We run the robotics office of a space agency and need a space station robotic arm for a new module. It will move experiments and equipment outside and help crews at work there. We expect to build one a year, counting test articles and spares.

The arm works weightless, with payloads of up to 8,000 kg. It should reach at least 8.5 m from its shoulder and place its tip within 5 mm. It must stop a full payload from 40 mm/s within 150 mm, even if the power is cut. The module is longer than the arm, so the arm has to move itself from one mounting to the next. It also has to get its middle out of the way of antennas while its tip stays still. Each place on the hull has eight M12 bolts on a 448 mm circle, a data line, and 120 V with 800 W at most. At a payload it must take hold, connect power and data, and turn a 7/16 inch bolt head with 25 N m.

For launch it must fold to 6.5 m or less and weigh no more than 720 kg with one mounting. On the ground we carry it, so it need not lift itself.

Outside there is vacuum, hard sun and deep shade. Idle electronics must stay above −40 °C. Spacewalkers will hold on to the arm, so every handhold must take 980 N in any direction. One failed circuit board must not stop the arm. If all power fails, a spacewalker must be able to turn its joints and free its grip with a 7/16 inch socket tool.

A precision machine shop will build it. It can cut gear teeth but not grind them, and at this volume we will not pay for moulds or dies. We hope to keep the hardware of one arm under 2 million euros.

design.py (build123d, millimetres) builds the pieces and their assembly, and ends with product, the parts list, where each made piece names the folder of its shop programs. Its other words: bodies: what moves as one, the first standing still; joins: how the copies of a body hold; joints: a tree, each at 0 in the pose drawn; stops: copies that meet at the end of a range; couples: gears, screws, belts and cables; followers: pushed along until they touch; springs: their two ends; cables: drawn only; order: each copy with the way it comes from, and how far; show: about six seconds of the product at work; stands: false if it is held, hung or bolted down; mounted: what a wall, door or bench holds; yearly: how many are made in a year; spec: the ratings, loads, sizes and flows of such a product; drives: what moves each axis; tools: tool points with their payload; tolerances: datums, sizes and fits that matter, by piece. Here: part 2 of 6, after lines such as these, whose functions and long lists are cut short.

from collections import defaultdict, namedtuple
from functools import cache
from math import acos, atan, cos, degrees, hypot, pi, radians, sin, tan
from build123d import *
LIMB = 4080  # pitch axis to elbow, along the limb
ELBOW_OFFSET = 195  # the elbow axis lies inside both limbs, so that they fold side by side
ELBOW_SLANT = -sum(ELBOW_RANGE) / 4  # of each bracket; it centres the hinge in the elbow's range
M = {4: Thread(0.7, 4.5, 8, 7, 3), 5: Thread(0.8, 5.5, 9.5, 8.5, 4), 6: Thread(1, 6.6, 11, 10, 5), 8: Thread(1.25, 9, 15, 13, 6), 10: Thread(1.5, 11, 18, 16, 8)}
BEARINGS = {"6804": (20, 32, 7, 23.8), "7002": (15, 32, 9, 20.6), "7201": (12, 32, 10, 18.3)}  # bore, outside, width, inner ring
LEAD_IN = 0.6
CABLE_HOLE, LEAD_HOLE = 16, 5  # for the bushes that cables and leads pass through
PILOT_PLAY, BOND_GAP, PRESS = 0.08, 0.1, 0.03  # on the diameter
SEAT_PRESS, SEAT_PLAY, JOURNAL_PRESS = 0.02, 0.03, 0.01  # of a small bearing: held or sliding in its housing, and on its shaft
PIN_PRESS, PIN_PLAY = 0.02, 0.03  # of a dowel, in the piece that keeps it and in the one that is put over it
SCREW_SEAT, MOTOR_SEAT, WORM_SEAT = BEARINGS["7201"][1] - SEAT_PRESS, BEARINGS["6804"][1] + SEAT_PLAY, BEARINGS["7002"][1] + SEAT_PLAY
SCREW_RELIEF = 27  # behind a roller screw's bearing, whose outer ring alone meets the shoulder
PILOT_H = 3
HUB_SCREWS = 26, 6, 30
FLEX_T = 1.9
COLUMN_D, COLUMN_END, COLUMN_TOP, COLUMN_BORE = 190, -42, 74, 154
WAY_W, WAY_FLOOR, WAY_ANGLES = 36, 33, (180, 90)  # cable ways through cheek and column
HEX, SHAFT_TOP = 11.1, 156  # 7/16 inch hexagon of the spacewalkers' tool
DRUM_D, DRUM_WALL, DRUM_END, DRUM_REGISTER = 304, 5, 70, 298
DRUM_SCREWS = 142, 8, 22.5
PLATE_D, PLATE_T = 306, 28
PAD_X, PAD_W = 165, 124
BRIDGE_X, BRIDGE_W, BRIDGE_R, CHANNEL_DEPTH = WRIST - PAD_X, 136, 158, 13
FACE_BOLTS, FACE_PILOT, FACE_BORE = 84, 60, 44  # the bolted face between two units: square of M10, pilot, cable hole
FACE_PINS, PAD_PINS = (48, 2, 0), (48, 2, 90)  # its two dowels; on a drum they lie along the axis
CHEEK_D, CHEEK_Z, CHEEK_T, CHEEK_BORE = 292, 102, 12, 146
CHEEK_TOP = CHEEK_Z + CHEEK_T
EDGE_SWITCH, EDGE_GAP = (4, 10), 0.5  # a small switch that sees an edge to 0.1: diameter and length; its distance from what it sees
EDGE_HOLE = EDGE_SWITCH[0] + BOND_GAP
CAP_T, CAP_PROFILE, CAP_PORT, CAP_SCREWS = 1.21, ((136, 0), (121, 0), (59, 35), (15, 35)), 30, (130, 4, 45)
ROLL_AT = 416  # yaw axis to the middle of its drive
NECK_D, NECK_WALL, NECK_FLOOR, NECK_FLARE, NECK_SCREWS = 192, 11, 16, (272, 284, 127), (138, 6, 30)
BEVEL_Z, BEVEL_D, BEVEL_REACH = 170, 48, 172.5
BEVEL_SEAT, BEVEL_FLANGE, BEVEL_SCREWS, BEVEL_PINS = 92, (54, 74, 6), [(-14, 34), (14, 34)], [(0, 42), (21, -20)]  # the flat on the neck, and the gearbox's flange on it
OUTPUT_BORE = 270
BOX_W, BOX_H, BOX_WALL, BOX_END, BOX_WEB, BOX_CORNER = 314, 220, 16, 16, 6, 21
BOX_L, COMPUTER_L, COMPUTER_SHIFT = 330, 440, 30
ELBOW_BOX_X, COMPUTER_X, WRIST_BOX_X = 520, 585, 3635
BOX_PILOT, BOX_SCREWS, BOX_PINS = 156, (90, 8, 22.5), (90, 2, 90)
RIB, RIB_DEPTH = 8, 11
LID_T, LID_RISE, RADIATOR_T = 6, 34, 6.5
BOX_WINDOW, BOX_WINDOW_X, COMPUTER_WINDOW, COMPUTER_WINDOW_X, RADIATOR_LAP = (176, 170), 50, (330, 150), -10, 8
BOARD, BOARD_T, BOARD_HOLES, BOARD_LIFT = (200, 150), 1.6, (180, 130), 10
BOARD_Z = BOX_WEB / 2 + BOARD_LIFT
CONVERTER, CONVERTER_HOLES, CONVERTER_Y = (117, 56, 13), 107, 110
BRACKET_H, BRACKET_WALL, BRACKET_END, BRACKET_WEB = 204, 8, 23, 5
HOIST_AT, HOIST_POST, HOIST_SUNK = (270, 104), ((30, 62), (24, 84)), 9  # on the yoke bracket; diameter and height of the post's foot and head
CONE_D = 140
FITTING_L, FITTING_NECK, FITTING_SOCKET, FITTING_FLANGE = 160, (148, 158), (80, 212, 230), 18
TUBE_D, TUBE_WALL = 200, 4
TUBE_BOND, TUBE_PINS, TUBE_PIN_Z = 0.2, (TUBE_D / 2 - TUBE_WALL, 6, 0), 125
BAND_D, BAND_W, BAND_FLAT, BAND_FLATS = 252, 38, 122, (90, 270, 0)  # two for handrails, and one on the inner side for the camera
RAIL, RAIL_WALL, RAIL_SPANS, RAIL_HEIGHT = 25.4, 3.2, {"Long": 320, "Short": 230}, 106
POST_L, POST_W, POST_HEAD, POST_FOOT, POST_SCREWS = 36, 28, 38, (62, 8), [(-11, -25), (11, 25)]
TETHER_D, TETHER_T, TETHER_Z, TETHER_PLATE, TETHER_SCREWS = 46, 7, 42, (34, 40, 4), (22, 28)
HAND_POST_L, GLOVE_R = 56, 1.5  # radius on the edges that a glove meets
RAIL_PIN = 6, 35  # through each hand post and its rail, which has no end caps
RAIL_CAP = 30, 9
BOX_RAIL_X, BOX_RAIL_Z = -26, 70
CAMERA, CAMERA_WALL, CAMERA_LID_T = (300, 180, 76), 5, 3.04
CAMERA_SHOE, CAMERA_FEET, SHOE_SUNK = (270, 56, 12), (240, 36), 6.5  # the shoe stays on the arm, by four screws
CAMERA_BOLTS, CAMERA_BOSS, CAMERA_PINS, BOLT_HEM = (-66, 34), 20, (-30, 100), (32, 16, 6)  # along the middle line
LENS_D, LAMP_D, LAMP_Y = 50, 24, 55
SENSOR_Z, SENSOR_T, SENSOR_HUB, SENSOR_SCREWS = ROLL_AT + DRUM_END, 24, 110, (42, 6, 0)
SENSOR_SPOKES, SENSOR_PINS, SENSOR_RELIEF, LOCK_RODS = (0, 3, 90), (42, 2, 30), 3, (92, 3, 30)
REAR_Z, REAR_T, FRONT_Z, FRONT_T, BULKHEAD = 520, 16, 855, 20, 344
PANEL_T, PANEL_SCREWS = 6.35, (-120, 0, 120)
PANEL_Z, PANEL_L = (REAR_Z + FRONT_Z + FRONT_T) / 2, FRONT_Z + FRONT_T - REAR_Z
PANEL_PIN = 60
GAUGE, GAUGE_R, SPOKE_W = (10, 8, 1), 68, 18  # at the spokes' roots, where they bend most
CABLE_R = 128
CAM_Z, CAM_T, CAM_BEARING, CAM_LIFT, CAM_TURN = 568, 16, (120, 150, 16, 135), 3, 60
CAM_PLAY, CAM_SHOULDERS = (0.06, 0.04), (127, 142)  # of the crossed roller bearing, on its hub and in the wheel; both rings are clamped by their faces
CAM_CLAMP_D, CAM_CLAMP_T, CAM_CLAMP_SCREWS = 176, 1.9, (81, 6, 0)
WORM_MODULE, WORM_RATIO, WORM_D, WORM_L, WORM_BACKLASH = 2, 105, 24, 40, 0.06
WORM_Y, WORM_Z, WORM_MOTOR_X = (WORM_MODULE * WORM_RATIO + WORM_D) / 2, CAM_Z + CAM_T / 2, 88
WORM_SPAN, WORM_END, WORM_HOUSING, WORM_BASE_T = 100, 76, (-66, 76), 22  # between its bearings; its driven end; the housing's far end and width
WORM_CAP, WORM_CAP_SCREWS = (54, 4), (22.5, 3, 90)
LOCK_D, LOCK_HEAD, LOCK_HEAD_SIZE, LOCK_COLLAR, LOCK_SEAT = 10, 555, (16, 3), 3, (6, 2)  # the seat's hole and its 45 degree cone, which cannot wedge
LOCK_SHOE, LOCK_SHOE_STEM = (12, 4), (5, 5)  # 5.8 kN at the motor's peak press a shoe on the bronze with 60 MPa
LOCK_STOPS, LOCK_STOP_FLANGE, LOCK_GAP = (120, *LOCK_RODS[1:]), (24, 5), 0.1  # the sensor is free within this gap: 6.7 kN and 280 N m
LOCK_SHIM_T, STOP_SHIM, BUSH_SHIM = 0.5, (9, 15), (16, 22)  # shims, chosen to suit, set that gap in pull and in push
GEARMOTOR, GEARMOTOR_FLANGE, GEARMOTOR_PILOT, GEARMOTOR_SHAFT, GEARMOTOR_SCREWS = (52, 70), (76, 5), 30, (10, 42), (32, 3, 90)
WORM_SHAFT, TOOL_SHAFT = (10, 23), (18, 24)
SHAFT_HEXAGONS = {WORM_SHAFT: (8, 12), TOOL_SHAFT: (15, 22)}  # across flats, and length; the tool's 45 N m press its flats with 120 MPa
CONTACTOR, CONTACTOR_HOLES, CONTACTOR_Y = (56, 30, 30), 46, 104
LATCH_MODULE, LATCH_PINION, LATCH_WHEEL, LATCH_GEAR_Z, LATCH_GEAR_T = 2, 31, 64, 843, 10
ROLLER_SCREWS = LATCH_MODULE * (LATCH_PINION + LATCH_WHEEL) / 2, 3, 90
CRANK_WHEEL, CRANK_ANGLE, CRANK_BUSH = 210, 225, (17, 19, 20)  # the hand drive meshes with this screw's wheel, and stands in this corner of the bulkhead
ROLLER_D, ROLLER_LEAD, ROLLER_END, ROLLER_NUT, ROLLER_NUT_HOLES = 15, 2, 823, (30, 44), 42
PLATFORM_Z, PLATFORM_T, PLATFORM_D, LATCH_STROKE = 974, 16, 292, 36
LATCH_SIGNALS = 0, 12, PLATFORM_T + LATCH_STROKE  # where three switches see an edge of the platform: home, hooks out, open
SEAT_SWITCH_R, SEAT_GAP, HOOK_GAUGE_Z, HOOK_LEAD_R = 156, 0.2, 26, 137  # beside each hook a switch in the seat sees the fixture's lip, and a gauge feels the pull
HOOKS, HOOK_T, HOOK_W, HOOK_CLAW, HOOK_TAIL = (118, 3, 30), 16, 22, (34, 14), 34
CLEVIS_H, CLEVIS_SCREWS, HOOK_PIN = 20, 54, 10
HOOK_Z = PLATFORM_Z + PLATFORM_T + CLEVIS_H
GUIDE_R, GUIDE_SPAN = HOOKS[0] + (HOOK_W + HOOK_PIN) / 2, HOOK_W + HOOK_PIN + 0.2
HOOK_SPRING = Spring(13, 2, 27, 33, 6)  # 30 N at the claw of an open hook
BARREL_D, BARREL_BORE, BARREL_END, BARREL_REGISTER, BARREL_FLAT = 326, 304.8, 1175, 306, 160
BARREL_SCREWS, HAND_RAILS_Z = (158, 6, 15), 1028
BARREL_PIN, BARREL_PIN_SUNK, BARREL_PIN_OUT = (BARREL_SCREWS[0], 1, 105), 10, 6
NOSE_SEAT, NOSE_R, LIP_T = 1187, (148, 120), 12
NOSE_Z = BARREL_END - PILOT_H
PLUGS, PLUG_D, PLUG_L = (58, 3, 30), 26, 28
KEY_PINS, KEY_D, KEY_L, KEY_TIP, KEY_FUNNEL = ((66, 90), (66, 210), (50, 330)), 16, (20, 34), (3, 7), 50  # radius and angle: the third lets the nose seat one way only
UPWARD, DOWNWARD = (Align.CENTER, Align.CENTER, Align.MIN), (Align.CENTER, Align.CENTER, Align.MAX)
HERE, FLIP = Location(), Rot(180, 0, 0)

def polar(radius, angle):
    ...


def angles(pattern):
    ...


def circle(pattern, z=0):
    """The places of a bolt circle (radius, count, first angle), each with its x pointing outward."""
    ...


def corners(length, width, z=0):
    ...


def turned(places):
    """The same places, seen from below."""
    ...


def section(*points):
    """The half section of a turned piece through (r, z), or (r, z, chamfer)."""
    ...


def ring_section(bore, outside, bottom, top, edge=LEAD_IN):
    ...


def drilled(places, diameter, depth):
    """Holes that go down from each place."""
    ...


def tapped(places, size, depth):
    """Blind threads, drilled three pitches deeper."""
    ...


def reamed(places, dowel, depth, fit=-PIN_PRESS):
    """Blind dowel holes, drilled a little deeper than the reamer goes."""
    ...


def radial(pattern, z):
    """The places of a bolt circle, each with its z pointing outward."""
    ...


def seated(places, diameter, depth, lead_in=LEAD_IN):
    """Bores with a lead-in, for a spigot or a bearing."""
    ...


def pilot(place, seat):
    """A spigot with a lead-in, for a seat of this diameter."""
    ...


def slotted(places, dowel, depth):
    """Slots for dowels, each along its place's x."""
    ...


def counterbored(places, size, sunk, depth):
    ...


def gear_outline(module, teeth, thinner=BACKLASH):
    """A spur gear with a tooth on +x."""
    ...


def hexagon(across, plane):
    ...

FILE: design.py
def cap_outline(offset):
    """The cap's line, moved outward by an offset."""
    rise = atan((CAP_PROFILE[2][1] - CAP_PROFILE[1][1]) / (CAP_PROFILE[1][0] - CAP_PROFILE[2][0]))
    return [(r + offset * tan(rise / 2) * (k in (1, 2)), z + offset) for k, (r, z) in enumerate(CAP_PROFILE)]


@cache
def make_cap():
    with BuildPart() as cap:
        revolve(section(*cap_outline(0), *cap_outline(CAP_T)[::-1]), Axis.Z)
        drilled(circle(CAP_SCREWS, CAP_T + 1), M[4].clearance, CAP_T + 1)
    return cap.part


NECK_PORT = Plane((BEVEL_SEAT, 0, BEVEL_Z), x_dir=(0, 1, 0), z_dir=(1, 0, 0)).location
NECK_TOP, NECK_FLANGE = ROLL_AT - PAD_X, 10


@cache
def make_roll_neck():
    """From the yaw drum's pad to the roll joint's cheek, in the roll joint's frame."""
    slim, (start, end, wide) = NECK_D / 2, NECK_FLARE
    start, end, floor = ROLL_AT - start, ROLL_AT - end, NECK_TOP - NECK_FLOOR
    rim, register = CHEEK_D / 2 + 4, (CHEEK_D + PILOT_PLAY) / 2
    with BuildPart() as neck:
        revolve(section((FACE_BORE / 2, NECK_TOP - PILOT_H - 0.5), (FACE_PILOT / 2, NECK_TOP - PILOT_H - 0.5), (FACE_PILOT / 2, NECK_TOP, LEAD_IN), (slim, NECK_TOP, 2), (slim, start),
                        (wide, end), (wide, CHEEK_TOP + NECK_FLANGE), (rim, CHEEK_TOP + NECK_FLANGE, 1), (rim, CHEEK_TOP - PILOT_H, LEAD_IN), (register, CHEEK_TOP - PILOT_H, LEAD_IN),
                        (register, CHEEK_TOP), (wide - NECK_WALL, CHEEK_TOP, LEAD_IN), (wide - NECK_WALL, end - 5), (slim - NECK_WALL, start - 5), (slim - NECK_WALL, floor),
                        (FACE_BORE / 2, floor, 2)), Axis.Z)
        drilled(corners(FACE_BOLTS, FACE_BOLTS, NECK_TOP), M[10].clearance, NECK_FLOOR)
        drilled(circle(FACE_PINS, NECK_TOP), 8 + PIN_PLAY, NECK_FLOOR)
        drilled(circle(NECK_SCREWS, CHEEK_TOP + NECK_FLANGE), M[8].clearance, NECK_FLANGE)
        with Locations((BEVEL_SEAT, 0, start)):
            Box(NECK_WALL, NECK_D, NECK_TOP, align=(Align.MIN, Align.CENTER, Align.MIN), mode=Mode.SUBTRACT)
        drilled([NECK_PORT], BEVEL_D, 2 * NECK_WALL)
        drilled([NECK_PORT * Pos(*at) for at in BEVEL_SCREWS], 5, NECK_WALL)
        drilled([NECK_PORT * Pos(*at) for at in BEVEL_PINS], 4 - PIN_PRESS, NECK_WALL + 1)
    return neck.part


OUTPUT_FACE = FLEX_T - DRUM_END


@cache
def make_roll_output():
    """Spaces the flexible plate and the force sensor from the roll joint's lower end plate."""
    rim = PLATE_D / 2 + 3
    with BuildPart() as output:
        revolve(section((OUTPUT_BORE / 2, OUTPUT_FACE, LEAD_IN), (DRUM_REGISTER / 2, OUTPUT_FACE), (DRUM_REGISTER / 2, -DRUM_END - PILOT_H, LEAD_IN), (rim, -DRUM_END - PILOT_H, 1),
                        (rim, COLUMN_END + PILOT_H - 0.5, LEAD_IN), ((PLATE_D + PILOT_PLAY) / 2, COLUMN_END + PILOT_H - 0.5, LEAD_IN), ((PLATE_D + PILOT_PLAY) / 2, COLUMN_END),
                        (OUTPUT_BORE / 2, COLUMN_END, LEAD_IN)), Axis.Z)
        drilled(circle(DRUM_SCREWS, COLUMN_END), M[6].clearance, COLUMN_END - OUTPUT_FACE)
    return output.part


# ---------------------------------------------------------------- Boxes, brackets and limbs
def lid_screws(length):
    """On the rim of a box."""
    return [(x * (length / 2 - 44), y * (BOX_W - BOX_WALL) / 2) for x in (-1, 0, 1) for y in (-1, 1)] + [(x * (length - BOX_END) / 2, y * 70) for x in (-1, 1) for y in (-1, 1)]


def box_end(length, side, shift=0):
    """The bolting face at one end of a box, looking outward."""
    return Plane((side * length / 2, shift, 0), x_dir=(0, 1, 0), z_dir=(side, 0, 0)).location


def box_rail_feet(side):
    """Where the posts of a handrail stand on the side of a box."""
    return [Plane((BOX_RAIL_X + x * RAIL_SPANS["Short"] / 2, side * BOX_W / 2, BOX_RAIL_Z), x_dir=(1, 0, 0), z_dir=(0, side, 0)).location for x in (-1, 1)]


def rib_pockets(length, rails):
    """Centre and size of the pockets between the ribs of a side."""
    columns, rows = round(length / 60), 4
    dx, dz = (length - 2 * BOX_CORNER + RIB) / columns, (BOX_H - 40) / rows
    cells = [((i - (columns - 1) / 2) * dx, (j - (rows - 1) / 2) * dz) for i in range(columns) for j in range(rows)]
    posts = [foot.position.X for foot in box_rail_feet(1) if rails]
    return [(x, z) for x, z in cells if z < 0 or all(abs(x - post) > (dx + POST_L - RIB) / 2 for post in posts)], (dx - RIB, dz - RIB)


@cache
def make_box_frame(length, shift, rails):
    """Milled from solid: ribbed sides, two end walls that carry the arm's load, and a web with a board on each face."""
    cells, size = rib_pockets(length, rails)
    with BuildPart() as frame:
        with BuildSketch(Plane.XY.offset(-BOX_H / 2)):
            RectangleRounded(length, BOX_W, 4)
        extrude(amount=BOX_H)
        for face in (HERE, FLIP):
            with BuildSketch(Plane(face).offset(BOX_WEB / 2)):
                RectangleRounded(length - 2 * BOX_END, BOX_W - 2 * BOX_WALL, BOX_CORNER)
            extrude(amount=BOX_H, mode=Mode.SUBTRACT)
            with Locations(*[face * place for place in corners(*BOARD_HOLES)]):
                Cylinder(6, BOARD_Z, align=UPWARD)
            tapped([face * Pos(*at, BOX_H / 2) for at in lid_screws(length)], 5, 13)
        with BuildSketch(Plane.XY.offset(-BOX_WEB / 2)):  # the harness comes in at both ends of the web
            with Locations(*[(side * (length / 2 - BOX_END - 16), shift) for side in (-1, 1)]):
                RectangleRounded(32, BOX_PILOT + 24, 11)
        extrude(amount=BOX_WEB, mode=Mode.SUBTRACT)
        drilled(corners(*BOARD_HOLES, BOARD_Z), 4, 2 * BOARD_Z)
        drilled(corners(CONVERTER_HOLES, 2 * CONVERTER_Y, BOX_WEB / 2), 4, BOX_WEB)
        for side in (-1, 1):
            end = box_end(length, side, shift)
            seated([end], BOX_PILOT, BOX_END)
            drilled([end * place for place in circle(BOX_SCREWS)], M[8].clearance, BOX_END)
            slotted([end * place for place in circle(BOX_PINS)], 8, 9)  # the spigot centres the next unit, its dowels only clock it
            with BuildSketch(Plane((0, side * BOX_W / 2, 0), x_dir=(1, 0, 0), z_dir=(0, side, 0))):
                with Locations(*[(x, -side * z) for x, z in cells]):
                    RectangleRounded(*size, 7)
            extrude(amount=-RIB_DEPTH, mode=Mode.SUBTRACT)
            if rails:
                holes = [foot * Pos(*at) for foot in box_rail_feet(side) for at in POST_SCREWS]
                tapped(holes, 6, 14)
                drilled(holes, 6 - M[6].pitch, BOX_WALL + 6)
    return frame.part


def make_electronics_box():
    return make_box_frame(BOX_L, 0, True)


def make_computer_box():
    return make_box_frame(COMPUTER_L, COMPUTER_SHIFT, False)


@cache
def make_lid(length, window, shift, rise):
    """A flange, and a hollow table on which the radiator is bonded."""
    table = [size + 2 * RADIATOR_LAP for size in window]
    with BuildPart() as lid:
        with BuildSketch():
            RectangleRounded(length, BOX_W - 4, 6)
        extrude(amount=LID_T)
        with BuildSketch():
            with Locations((shift, 0)):
                RectangleRounded(*table, 14)
        extrude(amount=LID_T + rise)
        with BuildSketch():
            with Locations((shift, 0)):
                RectangleRounded(table[0] - 8, table[1] - 8, 10)
        extrude(amount=LID_T + rise - 5, mode=Mode.SUBTRACT)
        drilled([Pos(*at, LID_T) for at in lid_screws(length)], M[5].clearance, LID_T)
    return lid.part


def make_box_lid():
    return make_lid(BOX_L, BOX_WINDOW, BOX_WINDOW_X, LID_RISE)


def make_computer_lid():
    return make_lid(COMPUTER_L, COMPUTER_WINDOW, COMPUTER_WINDOW_X, LID_T)


@cache
def make_board():
    with BuildPart() as board:
        Box(*BOARD, BOARD_T, align=UPWARD)
        drilled(corners(*BOARD_HOLES, BOARD_T), 4.3, BOARD_T)
    return board.part


CONE_L = LIMB - BRIDGE_X - WRIST_BOX_X - BOX_L / 2


@cache
def make_wrist_cone():
    """From the wrist box to the bridge of the pitch joint."""
    pilot, bore, face = (BOX_PILOT - PILOT_PLAY) / 2, FITTING_NECK[0] / 2, (FACE_PILOT - PILOT_PLAY) / 2
    with BuildPart() as cone:
        revolve(section((bore, -PILOT_H, LEAD_IN), (pilot, -PILOT_H, LEAD_IN), (pilot, 0), (BRACKET_H / 2, 0, 1), (BRACKET_H / 2, 26), (CONE_D / 2, CONE_L), (face, CONE_L),
                        (face, CONE_L + PILOT_H, LEAD_IN), (FACE_BORE / 2, CONE_L + PILOT_H, LEAD_IN), (FACE_BORE / 2, CONE_L - 28, 2), (bore - 4, CONE_L - 28), (bore, 30)), Axis.Z)
        tapped(turned(circle(BOX_SCREWS)), 8, 17)
        reamed(turned(circle(BOX_PINS)), 8, 8)
        tapped(corners(FACE_BOLTS, FACE_BOLTS, CONE_L), 10, 21)
        reamed(circle(FACE_PINS, CONE_L), 8, 8)
    return cone.part


def bracket_face(reach):
    """The slanted face of an elbow bracket in the limb's frame, looking toward the hinge."""
    return Pos(0, ELBOW_OFFSET) * Rot(0, 0, 180 - ELBOW_SLANT) * Plane.YZ.offset(-reach).location


def bracket_outline(reach, end, side=0, slanted=0, square=0):
    """Its six corners; with the three walls given, the four of its pocket."""
    near = [(bracket_face(reach) * Pos(way * (BRIDGE_W / 2 - side), 0, -slanted)).position for way in (1, -1)]
    far = [(end - square, way * (BRACKET_H / 2 - side)) for way in (-1, 1)]
    if side:
        return [(near[0].X, near[0].Y), far[0], far[1], (near[1].X, near[1].Y)]
    return [(near[0].X, near[0].Y), (end - 24, far[0][1]), *far, (end - 24, far[1][1]), (near[1].X, near[1].Y)]


BRACKET_GRIP, HOIST_SEAT = 12, Pos(*HOIST_AT, -BRACKET_H / 2) * FLIP


@cache
def make_elbow_bracket(reach, end, on_drum):
    """Sets the limb off the elbow axis. One is bolted to the drum's pad, the other carries the bridge."""
    face, back = bracket_face(reach), Plane.YZ.offset(end).location
    wall = BRACKET_GRIP if on_drum else 26
    with BuildPart() as bracket:
        with BuildSketch(Plane.XY.offset(-BRACKET_H / 2)):
            Polygon(*bracket_outline(reach, end), align=None)
        extrude(amount=BRACKET_H)
        with BuildSketch() as pocket:
            Polygon(*bracket_outline(reach, end, BRACKET_WALL, wall, BRACKET_END), align=None)
            if not on_drum:
                with Locations(HOIST_AT):
                    Circle(HOIST_POST[0][0] / 2, mode=Mode.SUBTRACT)
            fillet(pocket.vertices(), 10)
        for side in (-1, 1):
            extrude(pocket.sketch.moved(Pos(0, 0, side * BRACKET_WEB / 2)), amount=BRACKET_H, dir=(0, 0, side), mode=Mode.SUBTRACT)
        centre = (face * Pos(0, 0, -wall - 26)).position
        drilled([Pos(centre.X, centre.Y, BRACKET_WEB / 2)], 52, BRACKET_WEB)
        pilot(back, BOX_PILOT)
        drilled([back * Pos(0, 0, PILOT_H)], FITTING_NECK[0] - 8, PILOT_H + BRACKET_END + 1)
        tapped([back * place for place in circle(BOX_SCREWS)], 8, 16.5)
        reamed([back * place for place in circle(BOX_PINS)], 8, 8)
        if on_drum:
            seated([face], FACE_PILOT, PILOT_H + 0.5)
            drilled([face * place for place in circle(PAD_PINS)], 8 + PIN_PLAY, wall + 4)
        else:
            pilot(face, FACE_PILOT)
            tapped([HOIST_SEAT], 8, 18)
            reamed([face * place for place in circle(FACE_PINS)], 8, 8)
        drilled([face * Pos(0, 0, PILOT_H)], FACE_BORE, PILOT_H + wall + 14)
        drilled([face * place for place in corners(FACE_BOLTS, FACE_BOLTS)], M[10].clearance if on_drum else 10, wall + 4)
    return bracket.part


def make_drum_bracket():
    return make_elbow_bracket(PAD_X, COMPUTER_X - COMPUTER_L / 2, True)


def make_yoke_bracket():
    return make_elbow_bracket(BRIDGE_X, ELBOW_BOX_X - BOX_L / 2, False)


@cache
def make_hoist_post():
    """Stands through the blanket; on the ground the elbow is slung by it."""
    (foot, shoulder), (head, top) = HOIST_POST
    bore = M[8].clearance / 2
    with BuildPart() as post:
        revolve(section((bore, 0), (foot / 2, 0, LEAD_IN), (foot / 2, shoulder, GLOVE_R), (head / 2, shoulder), (head / 2, top, GLOVE_R), (bore, top)), Axis.Z)
        drilled([Pos(0, 0, top)], M[8].counterbore, HOIST_SUNK)
    return post.part


FITTING_PORT = 50


@cache
def make_limb_fitting():
    """The carbon tube is bonded and pinned in its socket."""
    bore, neck = (d / 2 for d in FITTING_NECK)
    floor, socket, rim = FITTING_SOCKET[0], FITTING_SOCKET[1] / 2, FITTING_SOCKET[2] / 2
    pilot, tube = (BOX_PILOT - PILOT_PLAY) / 2, TUBE_D / 2 + TUBE_BOND
    with BuildPart() as fitting:
        revolve(section((bore, -PILOT_H, LEAD_IN), (pilot, -PILOT_H, LEAD_IN), (pilot, 0), (BRACKET_H / 2, 0, 1), (BRACKET_H / 2, FITTING_FLANGE), (neck, FITTING_FLANGE),
                        (neck, floor - 10), (rim, floor - 10), (rim, floor + 4, 1), (socket, floor + 4), (socket, FITTING_L, 1), (tube, FITTING_L, 1), (tube, floor),
                        (bore, floor, 1)), Axis.Z)
        drilled(circle(BOX_SCREWS, FITTING_FLANGE), 8, FITTING_FLANGE)
        reamed(turned(circle(BOX_PINS)), 8, 8)
        drilled(turned(radial(TUBE_PINS, TUBE_PIN_Z)), 8 - PIN_PRESS, socket - TUBE_PINS[0])
        drilled([Plane((neck, 0, FITTING_PORT), z_dir=(1, 0, 0)).location], CABLE_HOLE, 8)
    return fitting.part


BAND_SEATS = [Plane((0, *polar(BAND_FLAT, angle)), x_dir=(1, 0, 0), z_dir=(0, *polar(1, angle))).location for angle in BAND_FLATS]


BAND_PIN = Plane((0, -TUBE_PINS[0], 0), x_dir=(1, 0, 0), z_dir=(0, -1, 0)).location


@cache
def make_limb_band():
    """Bonded round the tube, where a pin places and clocks it; it carries the blanket, and on its flats the handrails and the camera."""
    with BuildPart() as band:
        with BuildSketch(Plane.YZ.offset(-BAND_W / 2)):
            Circle(BAND_D / 2)
            with Locations(*[Rot(0, 0, angle) * Pos(BAND_FLAT, 0) for angle in BAND_FLATS]):
                Rectangle(BAND_W, BAND_D / 2, align=(Align.MIN, Align.CENTER), mode=Mode.SUBTRACT)
            Circle(TUBE_D / 2 + TUBE_BOND, mode=Mode.SUBTRACT)
            for start, end in ((22, 66), (114, 172), (188, 246), (294, 338)):
                SlotArc(Edge.make_circle((BAND_D + TUBE_D) / 4, start_angle=start, end_angle=end), 16, mode=Mode.SUBTRACT)
        extrude(amount=BAND_W)
        tapped([seat * Pos(*at) for seat in BAND_SEATS[:2] for at in POST_SCREWS], 6, 14)
        tapped([BAND_SEATS[2] * Pos(0, side * CAMERA_FEET[1] / 2) for side in (-1, 1)], 6, 15)
        drilled([BAND_PIN * FLIP], 8 - PIN_PRESS, BAND_D / 2 - TUBE_PINS[0])
    return band.part


# ---------------------------------------------------------------- Handrails and cameras
POST_TOP, RAIL_PLAY = RAIL_HEIGHT + POST_HEAD / 2 + 2, 0.2
TETHER_SEAT = Plane((0, POST_W / 2, TETHER_Z), x_dir=(1, 0, 0), z_dir=(0, 1, 0)).location
RAIL_PIN_AT = Plane((0, POST_HEAD / 2, RAIL_HEIGHT - RAIL_PLAY / 2), x_dir=(1, 0, 0), z_dir=(0, 1, 0)).location


@cache
def make_post(length, tether):
    """A square hole takes the rail and a set screw holds it; tether: with the threads for the eye of a safety line, and otherwise with the hole for a pin through the rail."""
    rows = (POST_FOOT[0], 0), POST_FOOT, (POST_W, POST_FOOT[1]), (POST_W, POST_TOP - 64), (POST_HEAD, POST_TOP - 40), (POST_HEAD, POST_TOP)
    with BuildPart() as post:
        with BuildSketch(Plane.YZ.offset(-length / 2)) as outline:
            Polygon(*[(side * width / 2, z) for side in (1, -1) for width, z in rows[::side]], align=None)
            fillet(outline.vertices().filter_by(lambda v: abs(v.X) < POST_HEAD / 2 + 0.1), 5)
            fillet(outline.vertices().filter_by(lambda v: abs(v.X) > POST_FOOT[0] / 2 - 0.1), GLOVE_R + 0.2)
        extrude(amount=length, dir=(1, 0, 0))
        fillet(post.faces().filter_by(Plane.YZ).edges(), GLOVE_R)
        with Locations((0, 0, RAIL_HEIGHT)):
            Box(length, RAIL + RAIL_PLAY, RAIL + RAIL_PLAY, mode=Mode.SUBTRACT)
        drilled([Pos(0, 0, POST_TOP)], 6, POST_TOP - RAIL_HEIGHT)
        drilled([Pos(*at, POST_FOOT[1]) for at in POST_SCREWS], M[6].clearance, POST_FOOT[1])
        if tether:
            tapped([TETHER_SEAT * place for place in corners(*TETHER_SCREWS)], 4, 10)
        else:
            drilled([RAIL_PIN_AT], RAIL_PIN[0] - PIN_PRESS, POST_HEAD)
    return post.part


def make_rail_post():
    return make_post(POST_L, True)


def make_hand_post():
    return make_post(HAND_POST_L, False)


def rail_length(kind):
    return RAIL_SPANS[kind] + POST_L


@cache
def make_rail(kind):
    with BuildPart() as rail:
        with BuildSketch(Plane.YZ):
            RectangleRounded(RAIL, RAIL, RAIL_WALL)
            Rectangle(RAIL - 2 * RAIL_WALL, RAIL - 2 * RAIL_WALL, mode=Mode.SUBTRACT)
        extrude(amount=rail_length(kind) / 2, both=True)
        if kind == "Short":  # for the pins of the hand posts; inside the other posts these holes stay empty
            drilled([Plane((x * RAIL_SPANS[kind] / 2, RAIL / 2, 0), x_dir=(1, 0, 0), z_dir=(0, 1, 0)).location for x in (-1, 1)], RAIL_PIN[0] + 0.4, RAIL)
    return rail.part


@cache
def make_rail_cap():
    plug = RAIL - 2 * RAIL_WALL - 2 * BOND_GAP
    with BuildPart() as cap:
        with BuildSketch():
            RectangleRounded(RAIL_CAP[0], RAIL_CAP[0], 6)
        extrude(amount=RAIL_CAP[1])
        fillet(cap.edges().group_by(Axis.Z)[-1], 2 * GLOVE_R)
        with BuildSketch():
            RectangleRounded(plug, plug, 2)
        extrude(amount=-10)
    return cap.part


CAMERA_Z = CAMERA_SHOE[2]
CAMERA_TOP = CAMERA_Z + CAMERA[2]
CAMERA_FRONT = Plane((CAMERA[0] / 2, 0, CAMERA_TOP - CAMERA[2] / 2 + 2), x_dir=(0, 1, 0), z_dir=(1, 0, 0)).location
CAMERA_LID_SCREWS, CAMERA_PORT = (CAMERA[0] - 14, CAMERA[1] - 14), -CAMERA_FEET[0] / 2 + 32


def in_line(xs, z):
    return [Pos(x, 0, z) for x in xs]


@cache
def make_camera_shoe():
    """Reaches through the blanket, and has the dowels, threads and socket that take a camera unit."""
    with BuildPart() as shoe:
        with BuildSketch():
            RectangleRounded(*CAMERA_SHOE[:2], 4)
        extrude(amount=CAMERA_Z)
        counterbored(corners(*CAMERA_FEET, CAMERA_Z), 6, SHOE_SUNK, CAMERA_Z)
        drilled(in_line(CAMERA_BOLTS, CAMERA_Z), 8, CAMERA_Z)
        drilled(in_line(CAMERA_PINS, CAMERA_Z), 6 - PIN_PRESS, CAMERA_Z)
        drilled([Pos(CAMERA_PORT, 0, CAMERA_Z)], CABLE_HOLE, CAMERA_Z)
    return shoe.part


@cache
def make_camera_case():
    """Looks along +x. Two bolts go through lid and bosses into the shoe, so that the finished unit is changed from outside."""
    length, width, height = CAMERA
    floor = CAMERA_Z + CAMERA_WALL
    with BuildPart() as case:
        with BuildSketch(Plane.XY.offset(CAMERA_Z)):
            RectangleRounded(length, width, 8)
        extrude(amount=height)
        with BuildSketch(Plane.XY.offset(floor)):
            RectangleRounded(length - 2 * CAMERA_WALL, width - 2 * CAMERA_WALL, 24)
            with Locations(*in_line(CAMERA_BOLTS, 0)):
                Circle(CAMERA_BOSS / 2, mode=Mode.SUBTRACT)
        extrude(amount=height, mode=Mode.SUBTRACT)
        drilled(in_line(CAMERA_BOLTS, CAMERA_TOP), M[8].clearance, height)
        drilled(in_line(CAMERA_PINS, floor), 6.1, CAMERA_WALL)
        drilled([Pos(CAMERA_PORT, 0, floor)], CABLE_HOLE, CAMERA_WALL)
        tapped(corners(*CAMERA_LID_SCREWS, CAMERA_TOP), 4, 10)
        drilled([CAMERA_FRONT], LENS_D, CAMERA_WALL)
        drilled([CAMERA_FRONT * Pos(side * LAMP_Y, 0) for side in (-1, 1)], LAMP_D, CAMERA_WALL + 1)
    return case.part


@cache
def make_camera_lid():
    with BuildPart() as lid:
        with BuildSketch():
            RectangleRounded(*CAMERA[:2], 8)
        extrude(amount=CAMERA_LID_T)
        fillet(lid.edges().group_by(Axis.Z)[-1], GLOVE_R)
        drilled(corners(*CAMERA_LID_SCREWS, CAMERA_LID_T), M[4].clearance, CAMERA_LID_T)
        drilled(in_line(CAMERA_BOLTS, CAMERA_LID_T), M[8].clearance, CAMERA_LID_T)
    return lid.part


# ---------------------------------------------------------------- End effector
SENSOR_FRONT, SENSOR_SUNK = SENSOR_Z + SENSOR_T, 4
LOCK_BUSH_D = 16
LOCK_STOP_D = LOCK_BUSH_D - 2 * LOCK_GAP
LOCK_STOP_SEAT, LOCK_STOP_FLOOR = LOCK_STOP_D + 0.02, SENSOR_FRONT - PILOT_H

@cache
def make_force_sensor():
    """One piece: a rim, three gauged spokes and a hub. The rim's three lobes have the seats of the lock's cones, and those of the overload stops, which are bored in one setting with the dowel holes."""
    rim, hub = OUTPUT_BORE / 2, SENSOR_HUB / 2
    with BuildPart() as sensor:
        with Locations((0, 0, SENSOR_Z)):
            Cylinder((DRUM_REGISTER - PILOT_PLAY) / 2, SENSOR_T, align=UPWARD)
            Cylinder(hub - 4, REAR_Z - SENSOR_Z, align=UPWARD)
        with BuildSketch(Plane.XY.offset(SENSOR_Z)) as windows:
            Circle(rim)
            Circle(hub, mode=Mode.SUBTRACT)
            with Locations(*circle(SENSOR_SPOKES)):
                Rectangle(rim + 5, SPOKE_W, align=(Align.MIN, Align.CENTER), mode=Mode.SUBTRACT)
            with Locations(*circle((LOCK_RODS[0] - 16, *LOCK_RODS[1:]))):
                Rectangle(rim, 32, align=(Align.MIN, Align.CENTER), mode=Mode.SUBTRACT)
            fillet([v for v in windows.vertices() if abs(v.Y) > 0.1], 7)
        extrude(amount=SENSOR_T, mode=Mode.SUBTRACT)
        drilled([Pos(0, 0, SENSOR_Z) * FLIP], OUTPUT_BORE + 1, SENSOR_RELIEF)  # only the rim touches the flexible plate
        drilled([Pos(0, 0, SENSOR_Z) * FLIP], 2 * HUB_SCREWS[0] + 18, 10)  # room for the flexible plate's screws
        seated(circle(LOCK_RODS, SENSOR_FRONT), LOCK_SEAT[0], SENSOR_T, LOCK_SEAT[1])
        drilled(circle(LOCK_STOPS, SENSOR_FRONT), LOCK_STOP_SEAT, PILOT_H)
        drilled(circle(LOCK_STOPS, SENSOR_FRONT), 8, SENSOR_T)
        counterbored(circle(DRUM_SCREWS, SENSOR_FRONT), 6, SENSOR_SUNK, SENSOR_T)
        tapped(circle(SENSOR_SCREWS, REAR_Z), 8, 18)
        reamed(circle(SENSOR_PINS, REAR_Z), 8, 8)
    return sensor.part


def panel_frame(angle):
    """The inner face of one side of the square shell: x along the arm, z outward."""
    return Rot(0, 0, angle) * Plane((BULKHEAD / 2, 0, PANEL_Z), x_dir=(0, 0, 1), z_dir=(1, 0, 0)).location


def edge_holes(z, across=PANEL_SCREWS):
    return [panel_frame(angle) * Pos(z - PANEL_Z, y) for angle in range(0, 360, 90) for y in across]


def panel_holes(across, z=PANEL_T):
    """In a side panel, over the edges of the two bulkheads."""
    return [Pos(edge - PANEL_Z, y, z) for edge in (REAR_Z + REAR_T / 2, FRONT_Z + FRONT_T / 2) for y in across]


def corner_windows(z, diameter):
    return corners(BULKHEAD - diameter - 52, BULKHEAD - diameter - 52, z)


WORM_FOOT = [(x, WORM_Y + side * 29) for x in (WORM_HOUSING[0] + 10, WORM_MOTOR_X - 10) for side in (-1, 1)]
WORM_PINS = [(x, WORM_Y) for x in (WORM_HOUSING[0] + 10, WORM_SPAN / 2 + 10)]
REAR_FRONT = REAR_Z + REAR_T


@cache
def make_rear_bulkhead():
    with BuildPart() as bulkhead:
        with BuildSketch(Plane.XY.offset(REAR_Z)):
            RectangleRounded(BULKHEAD, BULKHEAD, 6)
            with Locations((-CABLE_R, 0)):
                SlotOverall(WAY_W + 8, 20, rotation=90, mode=Mode.SUBTRACT)
        extrude(amount=REAR_T)
        seated([Pos(0, 0, REAR_FRONT)], FACE_PILOT, REAR_T)
        drilled(corner_windows(REAR_FRONT, 70)[:3], 70, REAR_T)
        drilled(circle(SENSOR_SCREWS, REAR_FRONT), M[8].clearance, REAR_T)
        drilled(circle(SENSOR_PINS, REAR_FRONT), 8 + PIN_PLAY, REAR_T)
        drilled(circle(LOCK_RODS, REAR_FRONT) + circle(LOCK_STOPS, REAR_FRONT), LOCK_BUSH_D, REAR_T)
        drilled([Pos(*at, REAR_FRONT) for at in WORM_FOOT], M[6].clearance, REAR_T)
        drilled([Pos(*at, REAR_FRONT) for at in WORM_PINS], 6 + PIN_PLAY, REAR_T)
        tapped(edge_holes(REAR_Z + REAR_T / 2), 6, 14)
        reamed(edge_holes(REAR_Z + REAR_T / 2, [PANEL_PIN]), 6, 10)
    return bulkhead.part


CAM_HUB_TOP, CAM_HUB_SUNK = CAM_Z + CAM_T + 4, 22


@cache
def make_cam_hub():
    """Its collar takes the thrust of the three rods, 17 kN at the motor's peak, and clamps the bearing's inner ring on the spacer."""
    seat, pilot, collar = (CAM_BEARING[0] - CAM_PLAY[0]) / 2, (FACE_PILOT - PILOT_PLAY) / 2, CAM_SHOULDERS[0] / 2
    with BuildPart() as hub:
        revolve(section((pilot - 6, REAR_FRONT - PILOT_H, LEAD_IN), (pilot, REAR_FRONT - PILOT_H, LEAD_IN), (pilot, REAR_FRONT), (seat, REAR_FRONT, LEAD_IN),
                        (seat, CAM_Z + CAM_T), (collar, CAM_Z + CAM_T), (collar, CAM_HUB_TOP, LEAD_IN), (pilot - 6, CAM_HUB_TOP, LEAD_IN)), Axis.Z)
        counterbored(circle(SENSOR_SCREWS, CAM_HUB_TOP), 8, CAM_HUB_SUNK, CAM_HUB_TOP - REAR_FRONT)
    return hub.part


@cache
def make_cam_spacer():
    """Faced to suit, so that it nips the inner ring as the hub seats."""
    with BuildPart() as spacer:
        revolve(ring_section(CAM_BEARING[0] + BOND_GAP, CAM_SHOULDERS[0], REAR_FRONT, CAM_Z, 0.3), Axis.Z)
    return spacer.part


@cache
def make_cam_clamp():
    """Holds the bearing's outer ring in the wheel; the rods' thrust goes the other way, into the wheel's lip."""
    with BuildPart() as clamp:
        with BuildSketch():
            Circle(CAM_CLAMP_D / 2)
            Circle(CAM_SHOULDERS[1] / 2, mode=Mode.SUBTRACT)
            with Locations(*circle(CAM_CLAMP_SCREWS)):
                Circle(M[4].clearance / 2, mode=Mode.SUBTRACT)
        extrude(amount=CAM_CLAMP_T)
    return clamp.part


WORM_HELIX = degrees(atan(WORM_MODULE / WORM_D))
CAM_TRACK_W, CAM_RUN_OUT, CAM_FLOOR = LOCK_SHOE[0] + 2, 8, 0.5  # the tracks run on for some degrees past each end of the turn


def cam_depth(angle):
    """Of a track, at an angle behind its rod's place when the lock is open."""
    return CAM_FLOOR + CAM_LIFT * (1 - angle / CAM_TURN)


@cache
def make_cam_wheel():
    """A worm wheel with three ramps in its back face."""
    twist = degrees(CAM_T * tan(radians(WORM_HELIX)) / (WORM_MODULE * WORM_RATIO / 2))
    sweep_angle = CAM_TURN + 2 * CAM_RUN_OUT
    with BuildPart() as wheel:
        add(Solid.extrude_linear_with_rotation(gear_outline(WORM_MODULE, WORM_RATIO, WORM_BACKLASH).moved(Rot(0, 0, -twist / 2)), (0, 0, 0), (0, 0, CAM_T), twist))
        Cylinder(CAM_BEARING[1] / 2 + 5, 3, align=DOWNWARD)
        seated([Pos(0, 0, CAM_T)], CAM_BEARING[1] + CAM_PLAY[1], CAM_T)
        drilled([HERE], CAM_SHOULDERS[1], 3)
        tapped(circle(CAM_CLAMP_SCREWS, CAM_T), 4, 10)
        start = section(*[(LOCK_RODS[0] + r * CAM_TRACK_W / 2, cam_depth(CAM_TURN + CAM_RUN_OUT) - z) for r, z in ((-1, 0), (1, 0), (1, 5), (-1, 5))])
        rise = CAM_LIFT * sweep_angle / CAM_TURN
        track = Solid.sweep(start.face(), Wire([Edge.make_helix(CAM_LIFT * 360 / CAM_TURN, rise, LOCK_RODS[0])]), is_frenet=True)
        for angle in angles(LOCK_RODS):
            add(track.rotate(Axis.Z, angle - CAM_TURN - CAM_RUN_OUT), mode=Mode.SUBTRACT)
    return wheel.part


WORM_NECK_D, WORM_OUTER = WORM_D - 2.5 * WORM_MODULE - 1, WORM_SPAN / 2 + BEARINGS["7002"][2]
WORM_SOCKET = SHAFT_HEXAGONS[WORM_SHAFT][0] + 0.2, SHAFT_HEXAGONS[WORM_SHAFT][1]  # loose, so that the motor's shaft carries only torque


@cache
def make_worm():
    """Single start, right-handed, between two angular contact bearings that stand against its shoulders. At the motor's peak it bends with 64 MPa, by 0.03."""
    lead, tip, root = pi * WORM_MODULE, WORM_D / 2 + WORM_MODULE, WORM_D / 2 - 1.25 * WORM_MODULE
    half = lambda radius: lead / 4 + WORM_BACKLASH + (radius - WORM_D / 2) * tan(radians(20))
    groove = section((root, -half(root)), (tip + 1, -half(tip + 1)), (tip + 1, half(tip + 1)), (root, half(root)))
    turn = Solid.sweep(groove.face(), Wire([Edge.make_helix(lead, lead, WORM_D / 2)]), is_frenet=True)
    neck, journal, (across, depth) = WORM_NECK_D / 2, (BEARINGS["7002"][0] + JOURNAL_PRESS) / 2, WORM_SOCKET
    crest = WORM_L / 2 - (tip - neck)  # the thread runs out on a 45 degree cone at each end, so that it leaves no feather edge
    with BuildPart() as worm:
        revolve(section((0, -WORM_OUTER), (journal, -WORM_OUTER, LEAD_IN), (journal, -WORM_SPAN / 2), (neck, -WORM_SPAN / 2), (neck, -WORM_L / 2), (tip, -crest), (tip, crest),
                        (neck, WORM_L / 2), (neck, WORM_SPAN / 2), (journal, WORM_SPAN / 2), (journal, WORM_OUTER), (journal - 0.3, WORM_OUTER + 1), (journal - 0.3, WORM_END, LEAD_IN), (0, WORM_END)), Axis.Z)
        for k in range(-4, 4):
            add(turn.moved(Pos(0, 0, k * lead)), mode=Mode.SUBTRACT)
        seated([Pos(0, 0, WORM_END)], across - 0.1, depth + 2)
        extrude(hexagon(across, Plane.XY.offset(WORM_END)), amount=-depth, mode=Mode.SUBTRACT)
    return worm.part


WORM_MOTOR = Plane((WORM_MOTOR_X, WORM_Y, WORM_Z), x_dir=(0, 0, 1), z_dir=(1, 0, 0)).location
WORM_CAP_SEAT, WORM_LIP_D = WORM_MOTOR * Pos(0, 0, WORM_HOUSING[0] - WORM_MOTOR_X) * FLIP, BEARINGS["7002"][1] - 5


@cache
def make_worm_bracket():
    """A base and two posts, bored in line from the cap's end. A lip takes the worm's thrust one way, and the cap the other."""
    (start, width), base = WORM_HOUSING, REAR_FRONT + WORM_BASE_T
    height = WORM_Z - REAR_FRONT + width / 2
    with BuildPart() as bracket:
        with Locations((start, WORM_Y, REAR_FRONT)):
            Box(WORM_MOTOR_X - start, width, height, align=(Align.MIN, Align.CENTER, Align.MIN))
        with BuildSketch(Plane.XY.offset(base)):
            Circle(WORM_MODULE * (WORM_RATIO / 2 + 2))
            with Locations((0, WORM_Y)):
                Rectangle(WORM_SPAN, 2 * width)
        extrude(amount=height, mode=Mode.SUBTRACT)
        seated([WORM_CAP_SEAT], WORM_SEAT, WORM_OUTER - start)
        seated([WORM_MOTOR], GEARMOTOR_PILOT, PILOT_H)
        drilled([WORM_MOTOR], WORM_LIP_D, WORM_MOTOR_X - WORM_OUTER)
        tapped([WORM_MOTOR * place for place in circle(GEARMOTOR_SCREWS)], 4, 9)
        tapped([WORM_CAP_SEAT * place for place in circle(WORM_CAP_SCREWS)], 4, 10)
        tapped(turned([Pos(*at, REAR_FRONT) for at in WORM_FOOT]), 6, 16)
        reamed(turned([Pos(*at, REAR_FRONT) for at in WORM_PINS]), 6, 10)
    return bracket.part


@cache
def make_worm_cap():
    """Its spigot is faced to suit, and leaves the two bearings 0.02 of end play."""
    (outside, thick), spigot, depth = WORM_CAP, (WORM_SEAT - PILOT_PLAY) / 2, -WORM_OUTER - WORM_HOUSING[0]
    with BuildPart() as cap:
        revolve(section((WORM_LIP_D / 2, -depth), (spigot, -depth, 0.4), (spigot, 0), (outside / 2, 0, LEAD_IN), (outside / 2, thick, LEAD_IN), (WORM_LIP_D / 2, thick, LEAD_IN)), Axis.Z)
        drilled(circle(WORM_CAP_SCREWS, thick), M[4].clearance, thick)
    return cap.part


@cache
def make_lock_bush():
    """Guides a rod. Its end is the overload stop that keeps the sensor's rim from coming nearer."""
    seat, end, under, top = (LOCK_BUSH_D + 2 * PRESS) / 2, SENSOR_FRONT + LOCK_GAP, REAR_FRONT + LOCK_SHIM_T, REAR_FRONT + LOCK_COLLAR
    with BuildPart() as bush:
        revolve(section((LOCK_D / 2, end), (seat, end, LEAD_IN), (seat, under), (BUSH_SHIM[1] / 2, under), (BUSH_SHIM[1] / 2, top, 0.4), (LOCK_D / 2, top, 0.4)), Axis.Z)
    return bush.part


LOCK_STOP_TOP = REAR_FRONT + LOCK_GAP + LOCK_STOP_FLANGE[1]


@cache
def make_lock_stop():
    """Centred and screwed in a lobe, and free in the bulkhead: the overload stop sideways and, by its flange, in pull. The rods clamp that flange on the bulkhead, and so bridge the spokes."""
    bore, stem, flange, under = M[8].clearance / 2, LOCK_STOP_D / 2, LOCK_STOP_FLANGE[0] / 2, REAR_FRONT + LOCK_GAP
    foot = LOCK_STOP_FLOOR + LOCK_SHIM_T
    with BuildPart() as stop:
        revolve(section((bore, foot), (stem, foot, 0.4), (stem, under), (flange, under), (flange, LOCK_STOP_TOP, LEAD_IN), (bore, LOCK_STOP_TOP)), Axis.Z)
    return stop.part


LOCK_TAIL = LOCK_HEAD + LOCK_HEAD_SIZE[1]
LOCK_STEM, LOCK_TIP = LOCK_D - 0.06, (LOCK_SEAT[0] - 1, SENSOR_FRONT - LOCK_SEAT[1] - 0.5 + CAM_LIFT)  # diameter and place
LOCK_SHOULDER = LOCK_TIP[1] + (LOCK_STEM - LOCK_TIP[0]) / 2


@cache
def make_lock_rod():
    """Its cone meets its seat at the cam's full lift; the heads of a set are ground to suit. The motor then winds on 2 degrees, of 4 in hand,
    which bends the spokes through their gap and clamps the rim on its stops."""
    stem, tip, end = LOCK_STEM / 2, LOCK_TIP[0] / 2, LOCK_TIP[1]
    head = LOCK_HEAD_SIZE[0] / 2
    with BuildPart() as rod:
        revolve(section((0, end), (tip, end), (stem, LOCK_SHOULDER), (stem, LOCK_HEAD), (head, LOCK_HEAD), (head, LOCK_TAIL, 0.4), (0, LOCK_TAIL)), Axis.Z)
        drilled([Pos(0, 0, LOCK_TAIL)], LOCK_SHOE_STEM[0] + BOND_GAP, LOCK_SHOE_STEM[1] + 1)
    return rod.part


@cache
def make_side_panel():
    """All four are alike, with the holes for a board, a converter and a contactor, or the camera's shoe. Two dowels in each line the latch up with the sensor."""
    with BuildPart() as panel:
        Box(PANEL_L, BULKHEAD, PANEL_T, align=UPWARD)
        drilled(panel_holes(PANEL_SCREWS), M[6].clearance, PANEL_T)
        drilled(panel_holes([PANEL_PIN]), 6 + PIN_PLAY, PANEL_T)
        drilled([Pos(x * CONTACTOR_HOLES / 2, -CONTACTOR_Y, PANEL_T) for x in (-1, 1)], 4, PANEL_T)
        drilled(corners(*BOARD_HOLES, PANEL_T) + [Pos(x * CONVERTER_HOLES / 2, 0, PANEL_T) for x in (-1, 1)], 4, PANEL_T)
        drilled(corners(*CAMERA_FEET, PANEL_T), 6, PANEL_T)
        drilled([Pos(CAMERA_PORT, 0, PANEL_T)], CABLE_HOLE, PANEL_T)
    return panel.part


@cache
def make_board_spacer():
    with BuildPart() as spacer:
        revolve(ring_section(M[4].clearance, 9, 0, BOARD_LIFT, 0.3), Axis.Z)
    return spacer.part


BARREL_Z, BULKHEAD_SUNK = FRONT_Z + FRONT_T, 7
REAR_BEARING_Z = BARREL_Z - BEARINGS["7201"][2]


CRANK_AT = Pos(*polar(2 * ROLLER_SCREWS[0] * cos(radians(CRANK_ANGLE - CRANK_WHEEL)), CRANK_ANGLE))  # as far from its wheel as the motor is


@cache
def make_front_bulkhead():
    """Carries the latch motor, the hand drive and the rear bearings of the roller screws."""
    width = BEARINGS["7201"][2]
    with BuildPart() as bulkhead:
        with BuildSketch(Plane.XY.offset(FRONT_Z)):
            RectangleRounded(BULKHEAD, BULKHEAD, 6)
        extrude(amount=FRONT_T)
        pilot(Pos(0, 0, BARREL_Z), BARREL_REGISTER)
        drilled([Pos(0, 0, BARREL_Z + PILOT_H)], BARREL_REGISTER - 12, PILOT_H)
        seated([Pos(0, 0, BARREL_Z)], GEARMOTOR_PILOT, FRONT_T)
        tapped(circle(GEARMOTOR_SCREWS, BARREL_Z), 4, 10)
        drilled(circle(ROLLER_SCREWS, BARREL_Z), SCREW_RELIEF, FRONT_T)
        seated(circle(ROLLER_SCREWS, BARREL_Z), SCREW_SEAT, width)
        drilled(circle(PLUGS, BARREL_Z), 20, FRONT_T)
        drilled(circle((108, *HOOKS[1:]), BARREL_Z), 64, FRONT_T)
        counterbored(turned(circle(BARREL_SCREWS, FRONT_Z)), 6, BULKHEAD_SUNK, FRONT_T)
        slotted(circle(BARREL_PIN, BARREL_Z), 6, BARREL_PIN_OUT + 1)
        drilled([CRANK_AT * Pos(0, 0, BARREL_Z)], CRANK_BUSH[1], FRONT_T)
        tapped(edge_holes(FRONT_Z + FRONT_T / 2), 6, 14)
        reamed(edge_holes(FRONT_Z + FRONT_T / 2, [PANEL_PIN]), 6, 10)
    return bulkhead.part


LATCH_HUB = 30, LATCH_GEAR_Z - 11
LATCH_SET_SCREW = Plane((LATCH_HUB[0] / 2, 0, LATCH_GEAR_Z - 5.5), z_dir=(1, 0, 0)).location


@cache
def make_latch_gear(teeth, bore):
    top = LATCH_GEAR_Z + LATCH_GEAR_T
    with BuildPart() as gear:
        extrude(gear_outline(LATCH_MODULE, teeth, 0.1).moved(Pos(0, 0, LATCH_GEAR_Z)), amount=LATCH_GEAR_T)
        revolve(section((0, LATCH_HUB[1]), (LATCH_HUB[0] / 2, LATCH_HUB[1], LEAD_IN), (LATCH_HUB[0] / 2, top), (8.5, top), (8.5, REAR_BEARING_Z), (0, REAR_BEARING_Z)), Axis.Z)
        drilled([Pos(0, 0, REAR_BEARING_Z)], bore, REAR_BEARING_Z - LATCH_HUB[1])
        drilled([LATCH_SET_SCREW], 6, LATCH_HUB[0] / 2)
    return gear.part


def make_latch_pinion():
    return make_latch_gear(LATCH_PINION, GEARMOTOR_SHAFT[0])


def make_latch_wheel():
    return make_latch_gear(LATCH_WHEEL, BEARINGS["7201"][0])


CRANK_COLLAR, CRANK_TOP, CRANK_FLAT = (22, BARREL_Z + 0.2, BARREL_Z + 5), BARREL_Z + 20, 10


@cache
def make_latch_crank():
    """The latch's hand drive: a 7/16 inch hexagon beside the barrel. 8 N m slip the motor's brake and free the hooks, in 37 turns."""
    seat, journal, (collar, under, top) = (GEARMOTOR_SHAFT[0] - PIN_PLAY) / 2, (CRANK_BUSH[0] - 0.05) / 2, CRANK_COLLAR
    with BuildPart() as crank:
        revolve(section((0, LATCH_HUB[1]), (seat, LATCH_HUB[1], LEAD_IN), (seat, REAR_BEARING_Z), (journal, REAR_BEARING_Z, 0.3), (journal, under), (collar / 2, under), (collar / 2, top, 1), (0, top)), Axis.Z)
        extrude(hexagon(HEX, Plane.XY.offset(top)), amount=CRANK_TOP - top)
        with Locations((GEARMOTOR_SHAFT[0] / 2 - 1, 0, LATCH_HUB[1])):
            Box(2, 2 * seat, CRANK_FLAT, align=(Align.MIN, Align.CENTER, Align.MIN), mode=Mode.SUBTRACT)
    return crank.part


PLATFORM_TOP, SPRING_SEATS = PLATFORM_Z + PLATFORM_T, (HOOKS[0] - HOOK_TAIL, *HOOKS[1:])


def either_side(places, span):
    return [place * Pos(0, side * span / 2) for place in places for side in (-1, 1)]


@cache
def make_platform():
    with BuildPart() as platform:
        with Locations((0, 0, PLATFORM_Z)):
            Cylinder(PLATFORM_D / 2, PLATFORM_T, align=UPWARD)
        drilled([Pos(0, 0, PLATFORM_TOP)], 76, PLATFORM_T)
        drilled(circle(PLUGS, PLATFORM_TOP), 20, PLATFORM_T)
        seated(circle(ROLLER_SCREWS, PLATFORM_TOP), ROLLER_NUT[0], PLATFORM_T)
        drilled(either_side(circle(ROLLER_SCREWS, PLATFORM_TOP), ROLLER_NUT_HOLES), 5, PLATFORM_T)
        drilled(either_side(circle(HOOKS, PLATFORM_TOP), CLEVIS_SCREWS), M[8].clearance, PLATFORM_T)
        drilled(circle((HOOK_LEAD_R, *HOOKS[1:]), PLATFORM_TOP), 6, PLATFORM_T)
        drilled(circle(SPRING_SEATS, PLATFORM_TOP), HOOK_SPRING.outer + 1, 6)
    return platform.part


CLEVIS_FOOT, CLEVIS_W = 8, 40


def clevis_pin(back=0):
    return Plane((-back, -CLEVIS_W / 2, CLEVIS_H), z_dir=(0, 1, 0)).location


@cache
def make_clevis(back=0):
    """Holds a hook's pivot on the platform. back: how far behind the first a second pin lies."""
    gap, length = HOOK_T + 0.4, HOOK_W + back
    with BuildPart() as clevis:
        with Locations((-back / 2, 0)):
            Box(length, CLEVIS_SCREWS + (14 if back else 20), CLEVIS_FOOT, align=UPWARD)
            Box(length, CLEVIS_W, CLEVIS_H + HOOK_W / 2, align=UPWARD)
            with Locations((0, 0, CLEVIS_FOOT)):
                Box(length, gap, CLEVIS_H + HOOK_W, align=UPWARD, mode=Mode.SUBTRACT)
        with BuildSketch():
            with Locations((-length / 2 - 3, 0)):
                RectangleRounded(length + 2, gap, 3.5)
        extrude(amount=CLEVIS_FOOT, mode=Mode.SUBTRACT)
        drilled(turned([clevis_pin(at) for at in sorted({0, back})]), HOOK_PIN - PIN_PRESS, CLEVIS_W)
        drilled(either_side([Pos(0, 0, CLEVIS_FOOT)], CLEVIS_SCREWS), M[6].clearance if back else 8, CLEVIS_FOOT)
    return clevis.part


def make_hook_guide():
    """On the nose. Its outer pin swings the hook inward; its inner pin backs the hook, so that the pull cannot open it."""
    return make_clevis(GUIDE_SPAN)


@cache
def make_hook():
    """Pivot at the origin. Going forward, its cranked shank runs between the guide's pins and swings the claw inward, clear of the fixture's lip."""
    half, claw, guide = HOOK_W / 2, NOSE_SEAT + LIP_T - HOOK_Z, NOSE_Z - CLEVIS_H - HOOK_Z
    reach, thick = HOOK_CLAW
    crank = half - 6
    with BuildPart() as hook:
        with BuildSketch(Plane.XZ) as outline:
            Polygon((half, 0), (half, 40), (half + 12, guide - 56), (half + 12, guide - 40), (half, guide - 12), (half, claw), (reach, claw), (reach, claw + thick - 8),
                    (reach - 8, claw + thick), (-half, claw + thick), (-half, guide - 6), (crank, guide - 36), (crank, guide - 56), (-half, 36), (-half, 14),
                    (-HOOK_TAIL - 11, 14), (-HOOK_TAIL - 11, -2), (0, -2), align=None)
            Circle(half)
            fillet(outline.vertices().filter_by(lambda v: abs(v.Y - 14) < 0.1 and v.X > -half - 1 or abs(v.Y - claw) < 0.1 and v.X < half + 1 or abs(v.Y + 2) < 0.1 and v.X > -half - 1), 3.5)
            fillet(outline.vertices().filter_by(lambda v: 30 < v.Y < guide), 10)
            Circle((HOOK_PIN + PIN_PLAY) / 2, mode=Mode.SUBTRACT)
        extrude(amount=HOOK_T / 2, both=True)
        drilled([Pos(-HOOK_TAIL, 0, -2) * FLIP], HOOK_SPRING.outer + 1, 3)
    return hook.part


def hand_rail_frame(angle):
    return Rot(0, 0, angle) * Plane((BARREL_FLAT, 0, HAND_RAILS_Z), x_dir=(0, 0, 1), z_dir=(1, 0, 0)).location


def hand_rail_feet(angle):
    return [hand_rail_frame(angle) * Pos(x * RAIL_SPANS["Short"] / 2, 0) for x in (-1, 1)]


LATCH_SWITCHES = [Rot(0, 0, angle) * Plane((PLATFORM_D / 2 + EDGE_GAP, 0, PLATFORM_Z + edge), x_dir=(0, 0, 1), z_dir=(-1, 0, 0)).location
                  for angle, edge in zip(angles((0, HOOKS[1], HOOKS[2] + 10)), LATCH_SIGNALS)]
SEAT_SWITCHES, SEAT_GROOVE = circle((SEAT_SWITCH_R, *HOOKS[1:]), NOSE_SEAT - SEAT_GAP), (152, 16, 8, 9)  # the groove for a switch's leads: radius, length, width, depth


BARREL_PINS = circle(BARREL_PIN, BARREL_END) + turned(circle(BARREL_PIN, BARREL_Z))


@cache
def make_barrel():
    bore, register = BARREL_BORE / 2, BARREL_REGISTER / 2 + PILOT_PLAY
    with BuildPart() as barrel:
        revolve(section((register, BARREL_Z, 0.3), (BARREL_D / 2, BARREL_Z, LEAD_IN), (BARREL_D / 2, BARREL_END, LEAD_IN), (register, BARREL_END, 0.3), (register, BARREL_END - 4),
                        (bore, BARREL_END - 4), (bore, BARREL_Z + 4), (register, BARREL_Z + 4)), Axis.Z)
        feet = [foot for angle in angles(HOOKS) for foot in hand_rail_feet(angle)]
        with Locations(*feet):
            Box(HAND_POST_L + 2, 80, 10, align=UPWARD, mode=Mode.SUBTRACT)
        drilled([foot * Pos(*at) for foot in feet for at in POST_SCREWS], 6, 12)
        drilled(LATCH_SWITCHES, EDGE_HOLE, (BARREL_D - PLATFORM_D) / 2)
        tapped(circle(BARREL_SCREWS, BARREL_END) + turned(circle(BARREL_SCREWS, BARREL_Z)), 6, 14)
        reamed(BARREL_PINS, 6, BARREL_PIN_SUNK)
    return barrel.part


NOSE_SUNK, KEY_BORE = 6.5, KEY_D + 0.27  # a 41/64 inch drill


def key_places(z):
    return [Pos(*polar(*at), z) for at in KEY_PINS]
